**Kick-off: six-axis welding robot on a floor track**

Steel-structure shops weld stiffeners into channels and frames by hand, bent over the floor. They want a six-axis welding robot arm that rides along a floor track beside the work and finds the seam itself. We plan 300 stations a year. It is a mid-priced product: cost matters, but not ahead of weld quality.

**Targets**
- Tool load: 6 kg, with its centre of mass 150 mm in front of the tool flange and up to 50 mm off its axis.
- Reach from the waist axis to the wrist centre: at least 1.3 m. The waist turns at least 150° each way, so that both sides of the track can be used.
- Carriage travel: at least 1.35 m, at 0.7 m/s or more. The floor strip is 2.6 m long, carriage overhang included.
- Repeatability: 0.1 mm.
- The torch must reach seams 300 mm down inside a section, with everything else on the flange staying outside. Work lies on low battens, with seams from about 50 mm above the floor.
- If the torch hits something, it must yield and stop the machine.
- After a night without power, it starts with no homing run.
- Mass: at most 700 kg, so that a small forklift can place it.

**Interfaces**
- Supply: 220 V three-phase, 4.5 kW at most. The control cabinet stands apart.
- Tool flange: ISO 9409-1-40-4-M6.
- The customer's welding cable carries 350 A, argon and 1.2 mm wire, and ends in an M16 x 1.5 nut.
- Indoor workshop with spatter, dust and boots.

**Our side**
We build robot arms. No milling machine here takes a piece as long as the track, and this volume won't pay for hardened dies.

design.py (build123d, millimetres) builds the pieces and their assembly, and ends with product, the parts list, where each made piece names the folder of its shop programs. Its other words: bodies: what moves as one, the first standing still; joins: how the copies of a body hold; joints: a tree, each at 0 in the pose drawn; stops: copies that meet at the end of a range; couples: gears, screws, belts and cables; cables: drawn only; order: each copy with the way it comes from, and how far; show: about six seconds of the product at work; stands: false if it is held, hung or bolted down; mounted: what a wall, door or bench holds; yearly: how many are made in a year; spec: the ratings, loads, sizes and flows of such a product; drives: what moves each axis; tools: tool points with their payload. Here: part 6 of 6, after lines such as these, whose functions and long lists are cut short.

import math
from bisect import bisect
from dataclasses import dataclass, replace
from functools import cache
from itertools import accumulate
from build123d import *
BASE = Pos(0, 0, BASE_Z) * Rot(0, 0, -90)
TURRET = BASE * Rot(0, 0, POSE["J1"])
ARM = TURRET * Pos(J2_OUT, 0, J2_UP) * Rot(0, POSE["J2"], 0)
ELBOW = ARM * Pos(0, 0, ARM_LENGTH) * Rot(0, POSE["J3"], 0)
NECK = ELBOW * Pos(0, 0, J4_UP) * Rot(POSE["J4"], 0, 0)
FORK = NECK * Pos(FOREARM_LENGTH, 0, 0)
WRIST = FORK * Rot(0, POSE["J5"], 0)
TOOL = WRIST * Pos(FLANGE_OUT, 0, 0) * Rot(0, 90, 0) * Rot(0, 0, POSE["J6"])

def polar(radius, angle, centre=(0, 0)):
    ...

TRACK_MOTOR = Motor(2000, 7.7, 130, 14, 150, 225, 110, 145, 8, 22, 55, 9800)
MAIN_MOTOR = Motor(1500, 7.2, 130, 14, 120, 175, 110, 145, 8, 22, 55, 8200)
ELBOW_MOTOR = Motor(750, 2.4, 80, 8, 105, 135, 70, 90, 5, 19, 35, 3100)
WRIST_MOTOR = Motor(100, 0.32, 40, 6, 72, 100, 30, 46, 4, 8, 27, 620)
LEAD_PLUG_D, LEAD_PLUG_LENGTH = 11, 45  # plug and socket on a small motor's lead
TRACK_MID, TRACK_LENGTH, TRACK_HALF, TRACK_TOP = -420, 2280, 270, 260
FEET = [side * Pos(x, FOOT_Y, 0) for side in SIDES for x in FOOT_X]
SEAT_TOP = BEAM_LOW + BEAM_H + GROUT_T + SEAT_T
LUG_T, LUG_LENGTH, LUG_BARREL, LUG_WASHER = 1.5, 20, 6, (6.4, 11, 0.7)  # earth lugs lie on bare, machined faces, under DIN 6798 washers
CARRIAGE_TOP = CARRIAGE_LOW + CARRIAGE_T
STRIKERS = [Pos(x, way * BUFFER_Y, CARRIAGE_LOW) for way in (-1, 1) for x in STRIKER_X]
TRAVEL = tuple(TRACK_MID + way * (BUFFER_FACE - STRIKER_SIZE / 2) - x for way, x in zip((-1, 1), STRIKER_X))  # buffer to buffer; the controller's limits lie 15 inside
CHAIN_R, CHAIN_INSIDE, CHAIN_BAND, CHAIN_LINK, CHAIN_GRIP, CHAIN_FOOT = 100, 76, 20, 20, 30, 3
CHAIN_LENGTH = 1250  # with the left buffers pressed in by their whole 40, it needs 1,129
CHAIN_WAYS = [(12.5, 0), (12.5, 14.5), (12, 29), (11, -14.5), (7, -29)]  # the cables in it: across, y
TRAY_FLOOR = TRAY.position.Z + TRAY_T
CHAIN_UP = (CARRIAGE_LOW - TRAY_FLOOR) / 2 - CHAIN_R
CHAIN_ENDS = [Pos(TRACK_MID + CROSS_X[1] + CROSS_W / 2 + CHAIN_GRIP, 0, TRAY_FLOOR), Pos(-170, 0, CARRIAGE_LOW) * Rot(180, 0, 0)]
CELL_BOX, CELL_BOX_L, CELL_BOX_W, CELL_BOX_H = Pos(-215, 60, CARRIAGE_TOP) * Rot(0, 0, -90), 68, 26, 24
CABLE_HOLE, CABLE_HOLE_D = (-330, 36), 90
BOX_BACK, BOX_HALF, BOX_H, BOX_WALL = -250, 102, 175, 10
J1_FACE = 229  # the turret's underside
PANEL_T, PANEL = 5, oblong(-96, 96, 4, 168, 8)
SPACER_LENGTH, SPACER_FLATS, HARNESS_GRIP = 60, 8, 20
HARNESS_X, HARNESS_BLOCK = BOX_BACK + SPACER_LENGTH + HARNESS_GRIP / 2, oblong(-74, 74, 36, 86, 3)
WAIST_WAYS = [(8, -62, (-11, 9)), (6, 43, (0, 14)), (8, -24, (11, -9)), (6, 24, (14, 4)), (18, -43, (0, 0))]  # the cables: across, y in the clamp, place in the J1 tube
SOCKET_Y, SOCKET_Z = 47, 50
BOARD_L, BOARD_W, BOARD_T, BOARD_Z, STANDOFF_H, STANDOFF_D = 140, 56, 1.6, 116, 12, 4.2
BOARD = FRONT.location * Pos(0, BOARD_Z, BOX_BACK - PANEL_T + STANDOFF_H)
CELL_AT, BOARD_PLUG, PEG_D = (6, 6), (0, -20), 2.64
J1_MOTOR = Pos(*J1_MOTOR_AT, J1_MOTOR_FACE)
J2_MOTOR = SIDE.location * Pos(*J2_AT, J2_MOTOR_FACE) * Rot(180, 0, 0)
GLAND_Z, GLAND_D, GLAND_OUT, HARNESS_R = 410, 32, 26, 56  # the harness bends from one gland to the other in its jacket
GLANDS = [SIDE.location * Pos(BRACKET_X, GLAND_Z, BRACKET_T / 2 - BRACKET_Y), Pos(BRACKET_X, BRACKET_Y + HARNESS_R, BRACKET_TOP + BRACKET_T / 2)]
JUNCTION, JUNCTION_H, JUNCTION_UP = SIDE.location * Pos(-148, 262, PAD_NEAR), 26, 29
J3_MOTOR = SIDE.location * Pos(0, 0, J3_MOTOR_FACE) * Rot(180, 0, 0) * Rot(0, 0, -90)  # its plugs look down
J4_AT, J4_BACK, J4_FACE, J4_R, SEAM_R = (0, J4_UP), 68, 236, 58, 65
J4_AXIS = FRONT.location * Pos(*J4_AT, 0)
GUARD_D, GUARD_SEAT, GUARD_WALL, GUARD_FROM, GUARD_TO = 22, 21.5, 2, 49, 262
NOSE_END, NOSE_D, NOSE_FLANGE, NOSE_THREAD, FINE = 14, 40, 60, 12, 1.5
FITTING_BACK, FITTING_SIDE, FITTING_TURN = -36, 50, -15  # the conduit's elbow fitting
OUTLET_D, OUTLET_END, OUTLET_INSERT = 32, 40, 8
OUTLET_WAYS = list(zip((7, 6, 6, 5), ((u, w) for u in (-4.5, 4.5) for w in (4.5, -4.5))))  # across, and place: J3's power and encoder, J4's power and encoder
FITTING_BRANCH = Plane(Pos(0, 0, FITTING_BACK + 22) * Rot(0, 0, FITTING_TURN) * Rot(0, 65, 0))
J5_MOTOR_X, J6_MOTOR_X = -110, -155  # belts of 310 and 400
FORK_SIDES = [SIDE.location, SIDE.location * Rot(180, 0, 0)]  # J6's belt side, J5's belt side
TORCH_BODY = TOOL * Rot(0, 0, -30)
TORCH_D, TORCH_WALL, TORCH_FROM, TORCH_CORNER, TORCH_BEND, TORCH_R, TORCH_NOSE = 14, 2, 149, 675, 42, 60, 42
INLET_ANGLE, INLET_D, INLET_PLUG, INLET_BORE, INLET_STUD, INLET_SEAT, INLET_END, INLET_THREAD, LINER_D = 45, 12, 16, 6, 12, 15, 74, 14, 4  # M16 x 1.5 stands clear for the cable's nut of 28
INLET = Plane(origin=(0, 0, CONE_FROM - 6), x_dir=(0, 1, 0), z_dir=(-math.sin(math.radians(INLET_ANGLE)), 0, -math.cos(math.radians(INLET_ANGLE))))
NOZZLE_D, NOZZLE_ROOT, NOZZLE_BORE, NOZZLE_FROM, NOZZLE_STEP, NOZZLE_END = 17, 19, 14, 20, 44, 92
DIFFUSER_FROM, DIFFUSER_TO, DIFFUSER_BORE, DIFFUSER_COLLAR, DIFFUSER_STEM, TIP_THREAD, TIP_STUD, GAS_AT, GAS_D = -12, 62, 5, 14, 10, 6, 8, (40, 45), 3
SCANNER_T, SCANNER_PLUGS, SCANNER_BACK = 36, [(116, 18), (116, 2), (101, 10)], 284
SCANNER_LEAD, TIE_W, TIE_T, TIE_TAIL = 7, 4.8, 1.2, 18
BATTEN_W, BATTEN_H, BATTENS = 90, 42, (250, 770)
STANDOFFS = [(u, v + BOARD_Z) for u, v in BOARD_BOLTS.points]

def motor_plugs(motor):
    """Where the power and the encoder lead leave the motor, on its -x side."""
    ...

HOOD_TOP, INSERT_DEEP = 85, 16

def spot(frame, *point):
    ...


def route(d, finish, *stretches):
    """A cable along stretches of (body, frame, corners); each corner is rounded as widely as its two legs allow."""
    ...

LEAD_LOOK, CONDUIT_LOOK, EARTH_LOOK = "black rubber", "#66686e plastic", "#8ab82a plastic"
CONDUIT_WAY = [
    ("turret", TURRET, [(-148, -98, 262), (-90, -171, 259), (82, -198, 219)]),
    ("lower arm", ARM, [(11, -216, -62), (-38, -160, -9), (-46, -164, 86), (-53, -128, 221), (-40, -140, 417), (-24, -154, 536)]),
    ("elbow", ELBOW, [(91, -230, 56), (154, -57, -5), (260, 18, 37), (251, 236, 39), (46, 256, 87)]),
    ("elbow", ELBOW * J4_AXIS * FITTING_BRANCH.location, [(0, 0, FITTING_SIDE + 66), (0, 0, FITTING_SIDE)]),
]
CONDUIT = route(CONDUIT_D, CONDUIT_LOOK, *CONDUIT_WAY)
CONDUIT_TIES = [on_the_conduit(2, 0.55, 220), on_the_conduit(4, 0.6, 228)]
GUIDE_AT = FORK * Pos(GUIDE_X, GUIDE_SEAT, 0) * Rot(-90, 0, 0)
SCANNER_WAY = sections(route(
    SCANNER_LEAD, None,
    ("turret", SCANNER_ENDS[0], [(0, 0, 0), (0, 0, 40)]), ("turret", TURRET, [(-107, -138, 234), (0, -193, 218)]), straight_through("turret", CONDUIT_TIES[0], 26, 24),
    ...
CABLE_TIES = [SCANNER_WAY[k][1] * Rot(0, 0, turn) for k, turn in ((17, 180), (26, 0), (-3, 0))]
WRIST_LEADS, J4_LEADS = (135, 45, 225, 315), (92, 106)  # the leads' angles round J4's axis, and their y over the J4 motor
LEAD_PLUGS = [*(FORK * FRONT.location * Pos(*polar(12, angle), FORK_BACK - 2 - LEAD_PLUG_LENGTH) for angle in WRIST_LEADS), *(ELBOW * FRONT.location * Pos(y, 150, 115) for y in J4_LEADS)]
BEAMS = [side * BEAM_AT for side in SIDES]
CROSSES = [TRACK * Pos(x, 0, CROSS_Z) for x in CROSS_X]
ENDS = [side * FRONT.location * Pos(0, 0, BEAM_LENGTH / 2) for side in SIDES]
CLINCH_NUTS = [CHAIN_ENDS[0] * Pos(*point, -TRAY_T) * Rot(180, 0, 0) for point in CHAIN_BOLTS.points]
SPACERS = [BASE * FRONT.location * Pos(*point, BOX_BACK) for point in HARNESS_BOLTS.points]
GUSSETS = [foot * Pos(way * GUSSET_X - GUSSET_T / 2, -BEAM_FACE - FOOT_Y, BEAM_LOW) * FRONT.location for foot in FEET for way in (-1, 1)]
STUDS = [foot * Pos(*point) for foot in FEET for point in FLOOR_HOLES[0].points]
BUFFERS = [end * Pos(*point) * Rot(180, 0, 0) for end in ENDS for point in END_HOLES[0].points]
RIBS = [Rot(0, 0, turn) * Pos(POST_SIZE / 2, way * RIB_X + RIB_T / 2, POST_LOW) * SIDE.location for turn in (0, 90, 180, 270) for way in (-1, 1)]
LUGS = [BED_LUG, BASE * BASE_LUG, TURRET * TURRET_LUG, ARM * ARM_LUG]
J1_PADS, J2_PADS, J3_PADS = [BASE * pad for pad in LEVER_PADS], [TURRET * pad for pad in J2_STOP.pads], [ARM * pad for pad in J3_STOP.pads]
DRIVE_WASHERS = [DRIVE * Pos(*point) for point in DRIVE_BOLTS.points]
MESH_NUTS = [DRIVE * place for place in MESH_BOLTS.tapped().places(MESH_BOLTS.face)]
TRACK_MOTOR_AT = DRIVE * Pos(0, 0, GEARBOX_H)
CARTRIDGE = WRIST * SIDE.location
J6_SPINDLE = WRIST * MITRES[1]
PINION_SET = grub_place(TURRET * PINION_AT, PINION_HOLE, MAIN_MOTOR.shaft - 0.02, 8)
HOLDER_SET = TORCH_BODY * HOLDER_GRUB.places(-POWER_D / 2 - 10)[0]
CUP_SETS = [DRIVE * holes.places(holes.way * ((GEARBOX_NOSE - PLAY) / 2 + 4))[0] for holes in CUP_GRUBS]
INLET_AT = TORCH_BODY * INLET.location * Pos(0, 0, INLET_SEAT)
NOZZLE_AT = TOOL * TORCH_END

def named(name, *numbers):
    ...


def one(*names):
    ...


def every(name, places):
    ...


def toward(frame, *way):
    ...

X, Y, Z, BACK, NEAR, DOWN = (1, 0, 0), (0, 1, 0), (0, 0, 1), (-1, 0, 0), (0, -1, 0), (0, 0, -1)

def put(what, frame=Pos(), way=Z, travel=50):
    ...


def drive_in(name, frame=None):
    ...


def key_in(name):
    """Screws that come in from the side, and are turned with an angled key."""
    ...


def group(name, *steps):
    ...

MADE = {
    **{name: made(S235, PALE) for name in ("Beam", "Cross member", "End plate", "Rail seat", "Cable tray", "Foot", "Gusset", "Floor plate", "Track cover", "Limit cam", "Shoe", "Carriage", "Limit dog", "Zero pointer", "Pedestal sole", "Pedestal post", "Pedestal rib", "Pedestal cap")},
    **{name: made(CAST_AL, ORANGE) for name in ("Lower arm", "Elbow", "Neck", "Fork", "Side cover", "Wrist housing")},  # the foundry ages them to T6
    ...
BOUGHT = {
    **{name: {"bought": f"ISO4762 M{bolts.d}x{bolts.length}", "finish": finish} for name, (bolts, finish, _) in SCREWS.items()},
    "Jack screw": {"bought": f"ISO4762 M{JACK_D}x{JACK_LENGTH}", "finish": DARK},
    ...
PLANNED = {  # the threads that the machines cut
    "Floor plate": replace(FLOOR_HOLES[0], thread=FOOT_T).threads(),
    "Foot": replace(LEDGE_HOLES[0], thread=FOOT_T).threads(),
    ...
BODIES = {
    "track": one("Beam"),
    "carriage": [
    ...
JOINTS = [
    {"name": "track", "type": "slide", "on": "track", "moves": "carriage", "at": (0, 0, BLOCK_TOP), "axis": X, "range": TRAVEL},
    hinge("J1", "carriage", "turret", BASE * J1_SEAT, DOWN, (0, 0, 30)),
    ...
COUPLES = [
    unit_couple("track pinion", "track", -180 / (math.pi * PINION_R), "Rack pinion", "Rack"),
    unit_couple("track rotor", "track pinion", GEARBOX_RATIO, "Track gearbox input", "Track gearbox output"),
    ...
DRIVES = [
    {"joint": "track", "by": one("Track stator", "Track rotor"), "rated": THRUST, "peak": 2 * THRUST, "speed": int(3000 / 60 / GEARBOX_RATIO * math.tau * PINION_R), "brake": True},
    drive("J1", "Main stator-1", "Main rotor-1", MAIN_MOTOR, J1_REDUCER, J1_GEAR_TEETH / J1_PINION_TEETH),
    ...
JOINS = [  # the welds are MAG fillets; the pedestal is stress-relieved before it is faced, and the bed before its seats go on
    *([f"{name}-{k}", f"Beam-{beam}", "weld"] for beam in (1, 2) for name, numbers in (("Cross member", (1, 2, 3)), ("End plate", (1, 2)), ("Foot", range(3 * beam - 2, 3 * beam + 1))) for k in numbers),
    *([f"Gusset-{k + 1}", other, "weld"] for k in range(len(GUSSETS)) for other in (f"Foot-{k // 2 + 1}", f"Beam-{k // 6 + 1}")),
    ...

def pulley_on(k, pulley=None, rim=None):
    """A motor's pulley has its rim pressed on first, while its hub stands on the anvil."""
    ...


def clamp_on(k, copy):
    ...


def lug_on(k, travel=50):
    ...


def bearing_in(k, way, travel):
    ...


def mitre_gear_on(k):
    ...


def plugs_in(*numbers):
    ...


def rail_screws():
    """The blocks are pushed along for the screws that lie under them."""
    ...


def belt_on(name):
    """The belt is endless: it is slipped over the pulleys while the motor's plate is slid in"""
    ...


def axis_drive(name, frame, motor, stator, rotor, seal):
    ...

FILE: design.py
BED = [
    put(every("Beam", BEAMS)), put(every("Cross member", CROSSES), travel=150),
    *(put(named("End plate", k + 1), end) for k, end in enumerate(ENDS)),
    group("tray", put("Cable tray"), put(every("Tray nut", CLINCH_NUTS), way=DOWN, travel=10)), put("@tray", way=DOWN),
    put(every("Foot", FEET), way=DOWN), put(every("Gusset", GUSSETS), travel=150),
    *(step for pair in ((1, 3), (2, 4)) for step in ({"put": named("Seat grout", *pair), "in_place": "poured"}, put(named("Rail seat", *pair)))), drive_in("Seat screw"),
]
J1_GEARING = [put(one("J1 reducer case", "J1 reducer carrier", "J1 reducer input")), put("J1 O-ring"), put("Centre gear"), drive_in("Centre gear screw")]
PANEL_STEPS = [
    put("Connector plate"), put(every("Standoff", STANDOFFS), BASE, BACK, 15), put(one("Connector", "Signal connector"), BASE, BACK, 25), drive_in("Connector screw"), drive_in("Signal connector screw"),
    put("Battery board", BASE, X, 15), drive_in("Board screw"), put(every("Harness spacer", SPACERS), BASE, X, 20), put("Harness clamp", BASE, X, 20), drive_in("Harness clamp screw"),
]
WAIST_STEPS = [
    put("Turret"), put("Turret grommet", TURRET, Y, 15), put("J1 lip seal", way=DOWN, travel=60), group("J1 gearing", *J1_GEARING), put("@J1 gearing", way=DOWN, travel=60), drive_in("J1 case screw"),
    group("stop block", put("Stop block"), put("Stop dowel", travel=15)), put("@stop block", way=DOWN), drive_in("Stop screw"),
    group("base", put("Base"), put("Deck O-ring", travel=100), put(every("J1 buffer", J1_PADS)), drive_in("J1 buffer screw"), put("Stop lever"), put("Lever screw")), put("@base", way=DOWN, travel=110), drive_in("J1 output screw"),
    put("J1 cable tube", way=DOWN, travel=290), *lug_on(2, 140), *lug_on(3), *plugs_in(1, 2, 3, 4), put("Main motor O-ring", travel=20),
    group("J1 motor", put(one("Main stator", "Main rotor")), put("J1 pinion", way=DOWN), put("Pinion set screw", PINION_SET, Z, 12)), put("@J1 motor", travel=170), drive_in("Main motor screw", 0),
    group("panel", *PANEL_STEPS), put("@panel", BASE, BACK, 100), drive_in("Panel screw"), drive_in("Earth screw"),
]
ELBOW_STEPS = [
    put("Elbow"), group("J3 gearing", put(one("J3 reducer case", "J3 reducer output")), put("J3 O-ring", ELBOW, Y, 20)), put("@J3 gearing", ELBOW, NEAR), drive_in("J3 case screw"),
    *axis_drive("J3", ELBOW * J3_MOTOR, ELBOW_MOTOR, "J3 stator-1", "J3 rotor-1", "J3 motor O-ring-1"), drive_in("J3 motor screw"), *plugs_in(5, 6), *clamp_on(3, "Conduit clamp-2"),
    group("J4 gearing", put(one("J4 reducer case", "J4 reducer output", "J4 reducer input")), put("J4 shaft", ELBOW, BACK), drive_in("J4 shaft screw")), put("@J4 gearing", ELBOW, X, 160), drive_in("J4 case screw"),
    put(one("J4 bearing inner", "J4 bearing outer"), ELBOW, BACK), put("J4 shaft pulley", ELBOW, BACK), drive_in("J4 pulley screw"),
    group("J4 motor", put(one("J4 stator", "J4 rotor")), put("J4 motor plate", ELBOW, BACK), drive_in("J4 motor screw"), *pulley_on(5, "J4 motor pulley-1", "J4 pulley rim-1")),
    put("@J4 motor", ELBOW, BACK, 170), drive_in("J4 plate screw"), belt_on("J4 belt"), put("Elbow cover", ELBOW, BACK, 15), drive_in("Elbow cover screw"),
    group("cable guard", put("Conduit nose"), put("J4 cable tube", ELBOW, X, 25)), put("@cable guard", ELBOW, BACK, 210), drive_in("Nose screw"), put("Conduit elbow", ELBOW, BACK, 15),
]
CARTRIDGE_STEPS = [  # the cheek bearing is pressed on by its inner ring, while the trunnion's flange lies on the anvil
    put("Trunnion"), put(one("Cheek bearing inner", "Cheek bearing outer"), CARTRIDGE, DOWN, 25),
    put("Trunnion O-ring", CARTRIDGE, DOWN, 10), bearing_in(1, DOWN, 15), put("Mitre lip seal", CARTRIDGE, Z, 20), put("Mitre shaft", CARTRIDGE, Z, 45), bearing_in(2, Z, 35),
    *mitre_gear_on(1), put("Shaft key", CARTRIDGE, X, 10), *pulley_on(3),
]
SPINDLE_STEPS = [put("J6 sleeve"), put("J6 sleeve O-ring", J6_SPINDLE, DOWN, 15), bearing_in(3, DOWN, 15), put("J6 shaft", J6_SPINDLE, Z, 70), bearing_in(4, Z, 30), *mitre_gear_on(2), put(named("Gear key", 3), J6_SPINDLE, X, 10)]
FORK_STEPS = [  # the near cheek is warmed by 40 C for the cartridge, which a sleeve pushes home by the bearing's outer ring
    put("Fork"), put("Wrist housing", FORK, X, 110),
    group("J5 gearing", put(one("J5 reducer case", "J5 reducer output", "J5 reducer input")), *pulley_on(4)), put("@J5 gearing", FORK, Y), drive_in("J5 case screw"), drive_in("J5 output screw"),
    group("mitre cartridge", *CARTRIDGE_STEPS), put("@mitre cartridge", FORK, NEAR, 60), drive_in("Trunnion screw"),
    group("J6 spindle", *SPINDLE_STEPS), put("@J6 spindle", WRIST, X, 80), drive_in("J6 sleeve screw"), *plugs_in(7, 8),
    put(one("J6 reducer case", "J6 reducer output", "J6 reducer input"), WRIST, X, 20), drive_in("J6 case screw"),
    group("flange", put("Tool flange"), put("J6 dowel", TOOL, DOWN, 12), put("Flange dowel", TOOL, Z, 15)), put("@flange", TOOL, Z, 20), drive_in("Flange screw"),
    *(step for k, name in ((1, "J6"), (2, "J5")) for side in [FORK * FORK_SIDES[k - 1]] for step in (
        group(f"{name} motor", put([f"Wrist stator-{k}", f"Wrist rotor-{k}"]), put(named("Wrist motor plate", k), side), drive_in("Wrist motor screw", k - 1), *pulley_on(k, rim=f"Wrist pulley rim-{k}")),
        put(f"@{name} motor", side, Z, 120), drive_in("Wrist plate screw", k - 1), belt_on(f"{name} belt"),
    )),
    *(step for k, side in enumerate(FORK_SIDES) for step in (put(named("Cover gasket", k + 1), FORK * side), put(named("Side cover", k + 1), FORK * side), drive_in("Side cover screw", k))),
]
TORCH_STEPS = [  # the two tubes and the sleeve are slid together straight, and bent as one
    put("Torch neck"), put("Neck foot", TOOL, DOWN, 20), put("Gas diffuser", NOZZLE_AT, Z, 20), put("Neck pin", TORCH_BODY, X, 10),
    {"put": one("Neck jacket"), "along": "Torch neck-1"},
    group("outer neck", put("Neck tube"), put("Union nut", TOOL, DOWN, 30), put("Neck bush", TOOL, DOWN, 40)), {"put": ["@outer neck"], "along": "Neck jacket-1"},
    put("Contact tip", NOZZLE_AT, Z, 15), put(one("Nozzle insulator", "Nozzle seat"), NOZZLE_AT, Z, 95), put("Gas nozzle", NOZZLE_AT, Z, 80),
]
CARRIAGE_STEPS = [
    put("Carriage"), put(named("Mounting dowel", 3, 4, 5, 6), travel=15), put(every("Striker", STRIKERS), way=DOWN), drive_in("Striker screw"), put(named("Drag chain end", 2), way=DOWN), drive_in("Chain screw", 1),
]
ORDER = [
    put(every("Floor plate", FEET)), put(every("Stud", STUDS), travel=30), group("bed", *BED), put("@bed", travel=100),

    put(every("Jack nut", FEET), travel=100), put(every("Jack screw", FEET), travel=100), put(every("Stud nut", STUDS), travel=70),
    *(put(named("Rail", k) + named("Rail block", 2 * k - 1, 2 * k), travel=80) for k in (1, 2)), *rail_screws(), put("Rack", travel=80), drive_in("Rack screw"), put("Zero block"), drive_in("Zero block screw"), *lug_on(1),
    *(put(named("End buffer", k + 1), buffer, Z, 20) for k, buffer in enumerate(BUFFERS)), put("Drag chain end", travel=250), drive_in("Chain screw", 0),
    *(step for k in (1, 2) for step in (group(f"shoe {k}", put(named("Shoe", k)), put(named("Mounting dowel", k), travel=15)), put(f"@shoe {k}"))), put(named("Shoe", 3, 4)), drive_in("Block screw"),
    *(step for k in (0, 1) for step in (put([f"Track cover-{k + 1}", f"Short track cover-{k + 1}"], travel=210), drive_in("Track cover screw", k))), put("Limit cam", way=NEAR, travel=20), drive_in("Cam screw"),
    group("carriage", *CARRIAGE_STEPS), put("@carriage", travel=100), drive_in("Shoe screw"), put("Carriage grommet"), put(one("Limit dog", "Zero pointer")), drive_in("Dog screw"), put("Track battery box"), drive_in("Battery box screw"),
    group("pedestal", put("Pedestal sole"), put("Pedestal post"), put(every("Pedestal rib", RIBS), travel=170), put("Pedestal cap"), put(named("Mounting dowel", 7, 8), travel=15)), put("@pedestal"), *key_in("Pedestal screw"),
    group("track drive", put(one("Track gearbox case", "Track gearbox output", "Track gearbox input")), put("Drive plate", way=DOWN, travel=120), drive_in("Gearbox screw"), put("Rack pinion", way=DOWN), drive_in("Pinion screw"),
          put("Pinion guard", way=DOWN, travel=70), *(put(named("Guard set screw", k), place, Z, 8) for k, place in enumerate(CUP_SETS, 1))),
    put("@track drive", travel=130), put(every("Mesh nut", MESH_NUTS), way=NEAR, travel=10), drive_in("Mesh screw"), put(every("Drive plate washer", DRIVE_WASHERS), travel=10), drive_in("Drive plate screw"), put(one("Track stator", "Track rotor"), travel=70), drive_in("Track motor screw"),
    group("waist", *WAIST_STEPS), put("@waist"), drive_in("Base screw"),
    group("bracket", put("Conduit bracket"), *(step for k, gland in enumerate(GLANDS, 1) for step in (put(named("Conduit gland", k), TURRET * gland, Z, 20), put(named("Gland nut", k), TURRET * gland, DOWN, 12)))),
    put("@bracket", TURRET, NEAR, 100), drive_in("Bracket screw"), put("Conduit junction", TURRET, NEAR, 20), drive_in("Junction screw"),
    group("J2 gearing", put(one("J2 reducer case", "J2 reducer output")), put("J2 O-ring", TURRET, Y, 20)), put("@J2 gearing", TURRET, NEAR), drive_in("J2 case screw"),
    put(named("J2 buffer", 1, 2), TURRET, NEAR), drive_in("J2 buffer screw"), *axis_drive("J2", TURRET * J2_MOTOR, MAIN_MOTOR, "Main stator-2", "Main rotor-2", "Main motor O-ring-2"), drive_in("Main motor screw", 1),
    put("Lower arm", ARM, NEAR), drive_in("J2 output screw"), put(named("J3 buffer", 1, 2), ARM, Y), drive_in("J3 buffer screw"),
    group("elbow", *ELBOW_STEPS), put("@elbow", ARM, Y), drive_in("J3 output screw"), *lug_on(4, 70), *clamp_on(1, "Conduit clamp-1"), *clamp_on(2, "Twin clamp-1"),
    group("neck", put("Neck"), put(named("Neck dowel", 1, 2), NECK, X, 12)), put("@neck", NECK, X), drive_in("J4 output screw"), put(every("Lead plug", WRIST_LEADS), NECK, X, 60), put(named("Lead plug", 5, 6), ELBOW), group("fork", *FORK_STEPS), put("@fork", NECK, X), *key_in("Neck screw"),
    put("Torch adapter", TOOL), drive_in("Adapter screw"), put(one("Collision sensor", "Sensor nose", "Sensor boot"), TOOL), drive_in("Sensor screw"),
    group("power block", put("Power block"), put("Power block dowel", TOOL, DOWN, 10)), put("@power block", TOOL, Z, 20), drive_in("Power block screw"), put("Torch O-ring", TOOL, Z, 30),
    put("Torch holder", TOOL, Z, 90), put("Torch inlet", INLET_AT, Z, 60), put("Inlet sleeve", INLET_AT, Z, 65), put("Torch set screw", HOLDER_SET, Z, 15),
    group("torch", *TORCH_STEPS), put("@torch", TOOL, Z, 45),
    group("scanner", put("Seam scanner"), put("Scanner insulator", TOOL, Y, 20), drive_in("Scanner screw")), put("Scanner arm", TOOL, Y, 20), put("@scanner", TOOL, X, 60), drive_in("Scanner arm screw"),
    put("Cable guide", GUIDE_AT, Z, 15), {"put": one("Neck wrap"), "in_place": "wound"}, {"put": every("Conduit tie", CONDUIT_TIES) + every("Cable tie", CABLE_TIES), "in_place": "tied"},
    put(every("Batten", BATTENS), travel=20), put("Workpiece", travel=20),
]


def plugged(body, frame, motor, k, out):
    """The last stretch, square into a motor's power (0) or encoder (1) plug."""
    x, y, z = motor_plugs(motor)[k]
    return body, frame, [(x - out, y, z), (x, y, z)]


def up_the_waist(k, look, corners, *stretches):
    """From a connector's insert through the clamp, round the base's hollow, up the J1 tube, and out of the turret's far side."""
    d, y, place = WAIST_WAYS[k]
    *coil, rise = WAIST_COILS[k]
    return route(d, look, ("carriage", BASE, [(INSERT_X, y, SOCKET_Z), (HARNESS_X + HARNESS_GRIP / 2, y, SOCKET_Z), (coil[0], y, SOCKET_Z), *coil[1:]]), ("carriage", TURRET, [(*place, rise)]), ("turret", TURRET, [(*place, J1_FACE), (*place, corners[0]), *corners[1:]]), *stretches)


def round_the_loop(y, start, *out):
    """From the drag chain's moving end to its fixed end."""
    return ("carriage", Pos(), [(start, y, LOOP_LOW + 2 * CHAIN_R), (LOOP_X, y, LOOP_LOW + 2 * CHAIN_R)]), ("track", Pos(), [(x, y, LOOP_LOW) for x in (LOOP_X, *out)])


def along_the_tray(k, high, *stretches):
    """Down through the carriage, through the drag chain, and along the tray to the track's far end."""
    (d, y), (x, aside) = CHAIN_WAYS[k], CABLE_HOLE
    drop = [(x, y + aside, z) for z in (high, CARRIAGE_TOP + 5, LOOP_LOW + 2 * CHAIN_R)]
    return route(d, LEAD_LOOK, *stretches, ("carriage", Pos(), drop), *round_the_loop(y, x + 85, TRACK_MID - TRACK_LENGTH / 2))


def with_plug(d, body, k, before, after, *stretches):
    """The lead to a plug, and the motor's own tail from it, which is the last stretch."""
    into, out_of = ((body, LEAD_PLUGS[k], [(0, 0, z) for z in ends]) for ends in ((-before, 0), (LEAD_PLUG_LENGTH, LEAD_PLUG_LENGTH + after)))
    return [route(d, LEAD_LOOK, *stretches[:-1], into), route(d, LEAD_LOOK, out_of, stretches[-1])]


def from_the_conduit(u, v, bend):
    return "elbow", ELBOW * J4_AXIS * FITTING_BRANCH.location, [(u, v, FITTING_SIDE), (u, v, bend)]


def through_the_outlet(k, drop, *corners):
    """From the conduit through the elbow fitting's outlet, toward the J3 or the J4 motor."""
    (*branch, bend), (u, w) = OUTLET_BENDS[k], OUTLET_WAYS[k][1]
    return from_the_conduit(*branch), ("elbow", ELBOW * J4_AXIS, [(u, v, w) for v in (bend, OUTLET_INSERT - OUTLET_END, -OUTLET_END, -OUTLET_END - drop)]), ("elbow", ELBOW, corners)


def down_the_forearm(k, *corners):
    """From the conduit through the J4 tube and a coil in the neck, to a plug. The coil gives 100, so that the plugs come out with the fork and part in the open."""
    (*branch, bend), (y, z) = FOREARM_BENDS[k], polar(5.5, WRIST_LEADS[k], J4_AT)
    coil = "forearm", NECK, [(x, *polar(r, WRIST_LEADS[k] + turn)) for x, r, turn in NECK_COIL]
    return with_plug(5, "forearm", k, 14, 8, from_the_conduit(*branch), ("elbow", ELBOW, [(x, y, z) for x in (bend, NOSE_END + 6, GUARD_TO, GUARD_TO + 14)]), coil, ("forearm", FORK, corners))


def backward(body, frame, corners):
    return body, frame, corners[::-1]


def to_the_scanner(k):
    places = [(body, place * Pos((0.5 - k) * SCANNER_LEAD, 0)) for body, place in SCANNER_WAY]
    through = [[body, spot(place), toward(place, *Z)] for body, place in places]
    through[-1][1] = min((spot(TOOL, *plug, SCANNER_BACK) for plug in SCANNER_PLUGS[:2]), key=lambda at: math.dist(at, through[-1][1]))
    return {"d": SCANNER_LEAD, "finish": LEAD_LOOK, "through": through}


LUG_MOUTH = [(LUG_LENGTH + out, 0, LUG_BARREL / 2) for out in (0, 22)]
INSERT_X, HOOD_X, LOOP_LOW = BOX_BACK - PANEL_T + INSERT_DEEP, BOX_BACK - PANEL_T - HOOD_TOP, TRAY_FLOOR + CHAIN_UP
LOOP_X = (CHAIN_LENGTH - math.pi * CHAIN_R + sum(end.position.X + CHAIN_LINK for end in CHAIN_ENDS)) / 2 + CHAIN_R
WAIST_COILS = [  # x of the first bend, the corners round the hollow, and z of the last bend
    [-73, (-20, -154, 67), (146, 6, 73), (30, 131, 61), 105],
    [-131, (-26, -156, 108), (149, -19, 100), (14, 124, 111), 99],
    [-91, (8, -134, 123), (131, -1, 82), (26, 146, 92), 112],
    [-111, (-11, -136, 60), (103, -24, 58), (-29, 110, 29), 125],
    [-96, (28, -104, 11), (140, -34, 14), (73, 63, 54), 81],
]
# In the elbow fitting: a lead's place in the conduit, and its two bends, along the branch and along its way out
FOREARM_BENDS = [(10.5, -4, 14, -26), (5, 9.5, 33.5, -20), (8.5, 3.5, 18.5, -12), (-2.5, 10.5, 22.5, 9.5)]
OUTLET_BENDS = [(-0.5, 4.5, 9, -23), (5, -2.5, 7, -24.5), (-8, 4.5, 25, -14), (-1, -5.5, 40, 5)]
NECK_COIL = [(292, 42, 100), (310, 44, 190), (330, 42, 280), (352, 35, 370)]  # its corners: along, radius, angle
# Supply. The controller's cabinet is left out; it holds the drivers' total draw to 4.1 kW. Two power cables end at the base's large connector, and the signal cable at the small one; the track motor has its own two.
#     Peak amps and core section: track 23 A, 2.5 mm2; J1 and J2 18 A, 1.5 mm2; J3 13 A, 1 mm2; J4 8 A, J5 and J6 3 A, 0.5 mm2.
#     J1 to J3 have two poles of 10 A a phase: with J4 to J6 and the six brakes that is 39 of the connector's 42.
#   Earth: bed, base, turret and lower arm each have a wire and a lug of their own; carriage, elbow and forearm are earthed by their motors' earth cores.
#   24 V, fused at 6 A in the cabinet, and each branch that leaves it at 2 A: seven brakes, each on its driver's brake output and in its motor's power lead (no volts, braked);
#     the seam scanner, 0.25 A; the collision sensor, whose opening contact lies in the stop circuit.
#   5 V, 0.2 A from each driver: its motor's absolute encoder, on RS-485 in the encoder lead.
#   3.6 V, 1 mA: the battery board keeps the turn counts of J1 to J6 while the cabinet is off, and the box on the carriage that of the track.
#   The welding source's own cable (350 A, gas and wire) screws onto the torch inlet's M16 x 1.5; it is not fitted.
# The track motor, J1 and J2 have a power and an encoder lead each. J3 to J6 and the sensors share the arm harness, one hybrid cable: up the J1 tube,
# over the bracket to the junction, and in the conduit through the lower arm to the elbow fitting. There it parts into eight leads:
# those of J3 and J4 leave by the fitting's outlet, and those of J5 and J6 go down the J4 tube.
# The conduit slides in its clamps.
CABLES = [
    *(along_the_tray(k, 540 - 20 * k, ("carriage", BASE, [(HOOD_X, y, SOCKET_Z), (x, y, SOCKET_Z), (x, -300, 70 - 20 * k)])) for k, (x, y) in enumerate(((-392, -SOCKET_Y - 7), (-406, 7 - SOCKET_Y)))),
    along_the_tray(2, 490, ("carriage", BASE, [(HOOD_X, SOCKET_Y, SOCKET_Z), (-440, SOCKET_Y, SOCKET_Z), (-440, -340, 30)])),
    *(along_the_tray(3 + k, 400, backward(*plugged("carriage", TRACK_MOTOR_AT, TRACK_MOTOR, k, 45)), ("carriage", Pos(), [(-410, -50 - 15 * k, 450 + 30 * k)])) for k in (0, 1)),
    *(route(CHAIN_BAND, "black plastic", *round_the_loop(way * (CHAIN_INSIDE + CHAIN_BAND) / 2, *(end.position.X + CHAIN_LINK for end in CHAIN_ENDS[::-1]))) for way in (1, -1)),
    route(4, LEAD_LOOK, ("carriage", BASE * BOARD, [(*BOARD_PLUG, BOARD_T + 4), (*BOARD_PLUG, 38)]), ("carriage", BASE, [(-205, 43, 60), (INSERT_X, 43, 60)])),  # battery board
    route(4, LEAD_LOOK, ("carriage", CELL_BOX, [(CELL_BOX_L / 2 + out, 0, CELL_BOX_H / 2 + 3) for out in (0, 30)]), ("carriage", Pos(), [(-260, -40, 400), (-395, -72, 520)]), plugged("carriage", TRACK_MOTOR_AT * Pos(0, 7), TRACK_MOTOR, 1, 30)),  # the track encoder's cell
    up_the_waist(0, LEAD_LOOK, [345, (20, 58, 345), (-10, 143, 327), (-213, 149, 347)], plugged("turret", TURRET * J1_MOTOR, MAIN_MOTOR, 0, 43)),
    up_the_waist(1, LEAD_LOOK, [328, (30, 70, 324), (-10, 165, 325), (-205, 150, 380)], plugged("turret", TURRET * J1_MOTOR, MAIN_MOTOR, 1, 28)),
    up_the_waist(2, LEAD_LOOK, [335, (80, 50, 335), (45, 80, 385)], plugged("turret", TURRET * J2_MOTOR, MAIN_MOTOR, 0, 35)),
    up_the_waist(3, LEAD_LOOK, [326, (79, 62, 319), (56, 138, 352)], plugged("turret", TURRET * J2_MOTOR, MAIN_MOTOR, 1, 30)),
    up_the_waist(
        4, CONDUIT_LOOK, [339, (73, 97, 311), (38, 157, 363), (-66, 77, 560)], ("turret", TURRET * GLANDS[1], [(0, 0, 115), (0, 0, GLAND_OUT), (0, 0, 0), (0, 0, GLAND_Z - GLANDS[1].position.Z)]),
        ("turret", TURRET * GLANDS[0], [(0, 0, 0), (0, 0, GLAND_OUT), (0, 0, GLAND_OUT + 60)]), ("turret", TURRET * JUNCTION, [(0, JUNCTION_UP, JUNCTION_H + 60), (0, JUNCTION_UP, JUNCTION_H)]),
    ),
    CONDUIT,
    route(OUTLET_WAYS[0][0], LEAD_LOOK, *through_the_outlet(0, 20, (49, 44, 47), (49, 73, -89)), plugged("elbow", ELBOW * J3_MOTOR, ELBOW_MOTOR, 0, 28)),  # J3 power
    route(OUTLET_WAYS[1][0], LEAD_LOOK, *through_the_outlet(1, 20, (31, 78, 47), (52, 111, 49), (47, 111, -86)), plugged("elbow", ELBOW * J3_MOTOR, ELBOW_MOTOR, 1, 24)),  # J3 encoder
    *with_plug(OUTLET_WAYS[2][0], "elbow", 4, 25, 28, *through_the_outlet(2, 25, (51, 69, 71), (57, 92, 156)), ("elbow", ELBOW, [(188, 101, 110)])),  # J4 power
    *with_plug(OUTLET_WAYS[3][0], "elbow", 5, 25, 56, *through_the_outlet(3, 20, (53, 90, 77), (47, 103, 142)), ("elbow", ELBOW, [(216, 101, 101.6)])),  # J4 encoder
    *(lead for k, y in ((0, -15), (1, -6)) for lead in down_the_forearm(k, (-182, y + 1, 20), (-150, y, 36), (J5_MOTOR_X, y, 36), (J5_MOTOR_X, y, 20))),
    *(lead for k, y in ((2, 6), (3, 18)) for lead in down_the_forearm(k, (-188, y, -6), (J6_MOTOR_X - WRIST_MOTOR.flange / 2, y, -6))),
    to_the_scanner(0),
    to_the_scanner(1),
    route(5, LEAD_LOOK, ("tool", TOOL, [(*SCANNER_PLUGS[2], SCANNER_BACK), (112, 10, 225), (72, 8, 212), (58, 56, 232), (34, 56, 180), (0, 56, 110), (-26, 56, 50), (-44, 30, 50), (-25, 17, 50)])),  # collision sensor
    route(4, EARTH_LOOK, ("carriage", LUGS[1], LUG_MOUTH), ("carriage", BASE, [(-110, -48, 104), (-162, -48, 104), (-162, 60, 118), (-205, 60, 118), (-205, -30, 112), (-218, -46, 62), (INSERT_X, -46, 62)])),  # earth, from the power connector to the base, with a loop for drawing the plate
    route(4, EARTH_LOOK, ("turret", LUGS[2], LUG_MOUTH), ("turret", TURRET, [(-215, 40, 350)]), plugged("turret", TURRET * J1_MOTOR * Pos(0, -8), MAIN_MOTOR, 0, 26)),  # earth, from the J1 motor's plug to the turret
    route(  # earth, from the junction through the conduit to the lower arm
        4, EARTH_LOOK, CONDUIT_WAY[0], ("lower arm", ARM, [*CONDUIT_WAY[1][2][:2], (-46, -162, 108)]), ("lower arm", LUGS[3], [(LUG_LENGTH + 16, 0, LUG_BARREL / 2), LUG_MOUTH[0]]),
    ),
    route(5, EARTH_LOOK, ("track", LUGS[0], [*LUG_MOUTH, *((LUG_MOUTH[1][0], along, LOOP_LOW - SEAT_TOP) for along in (0, 90))])),  # earth, from the cabinet to the bed
    route(LINER_D, "steel", ("tool", TORCH_BODY * INLET.location, [(0, 0, INLET_END), (0, 0, INLET_SEAT), (0, 0, 0)]), ("tool", TOOL, [(0, 0, TORCH_CORNER)]), ("tool", NOZZLE_AT, [(0, 0, DIFFUSER_FROM), (0, 0, DIFFUSER_TO - TIP_STUD)])),  # the welding wire's liner
]

SHOW = [
    # quicker than life: near the work, the controller holds the torch's tip to 30 mm/s
    {"move": {"J2": -30, "J3": -25, "J5": -25}, "seconds": 1},
    {"move": {"track": -700, "J1": -40, "J4": 36, "J6": 115}, "seconds": 1.5},
    {"move": {"track": 100, "J1": 0, "J4": 0, "J6": 0}, "seconds": 1.5},
    {"move": {"J1": 1.4, "J2": 0, "J3": 6.1, "J5": -12}, "seconds": 0.7},
    {"move": {"J2": 11.7}, "seconds": 0.5},
    {"move": {"track": 270, "J1": 1.7, "J3": 6.9}, "seconds": 2, "steady": True},
    {"move": {"track": 0, "J1": 0, "J2": 0, "J3": 0, "J5": 0}, "seconds": 1},
]

GAS = {"of": "argon", "bar": 0.3, "in": spot(INLET_AT, 0, 0, 25), "out": spot(NOZZLE_AT, 5.5, 0, NOZZLE_END - 3), "bore": 1.5}

product = {
    "name": "Six-axis welding robot on a floor track",
    "yearly": 300,
    "pieces": {**{name: {"folder": name.lower().replace(" ", "_"), **piece, **({"threads": PLANNED[name]} if name in PLANNED else {})} for name, piece in MADE.items()}, **BOUGHT},
    "bodies": BODIES,
    "joins": JOINS,
    "joints": JOINTS,
    "stops": [{"joint": "track", "at": at, "between": pair} for at, pair in zip(TRAVEL, (["Striker-1", "End buffer-4"], ["Striker-2", "End buffer-1"]))],
    "couples": COUPLES,
    "drives": DRIVES,
    "tools": [{"on": "Tool flange-1", "at": spot(TOOL, 0, 0, 0), "payload_kg": 6}],
    "cables": CABLES,
    "order": ORDER,
    "show": SHOW,
    "stands": False,
    "mounted": every("Floor plate", FEET) + every("Batten", BATTENS),  # M20 anchors, which are not drawn, hold the floor plates; the battens only lie on the floor
    "spec": {"grams": 620000, "volts": 220, "watts": 4500, "flows": [GAS]},
}
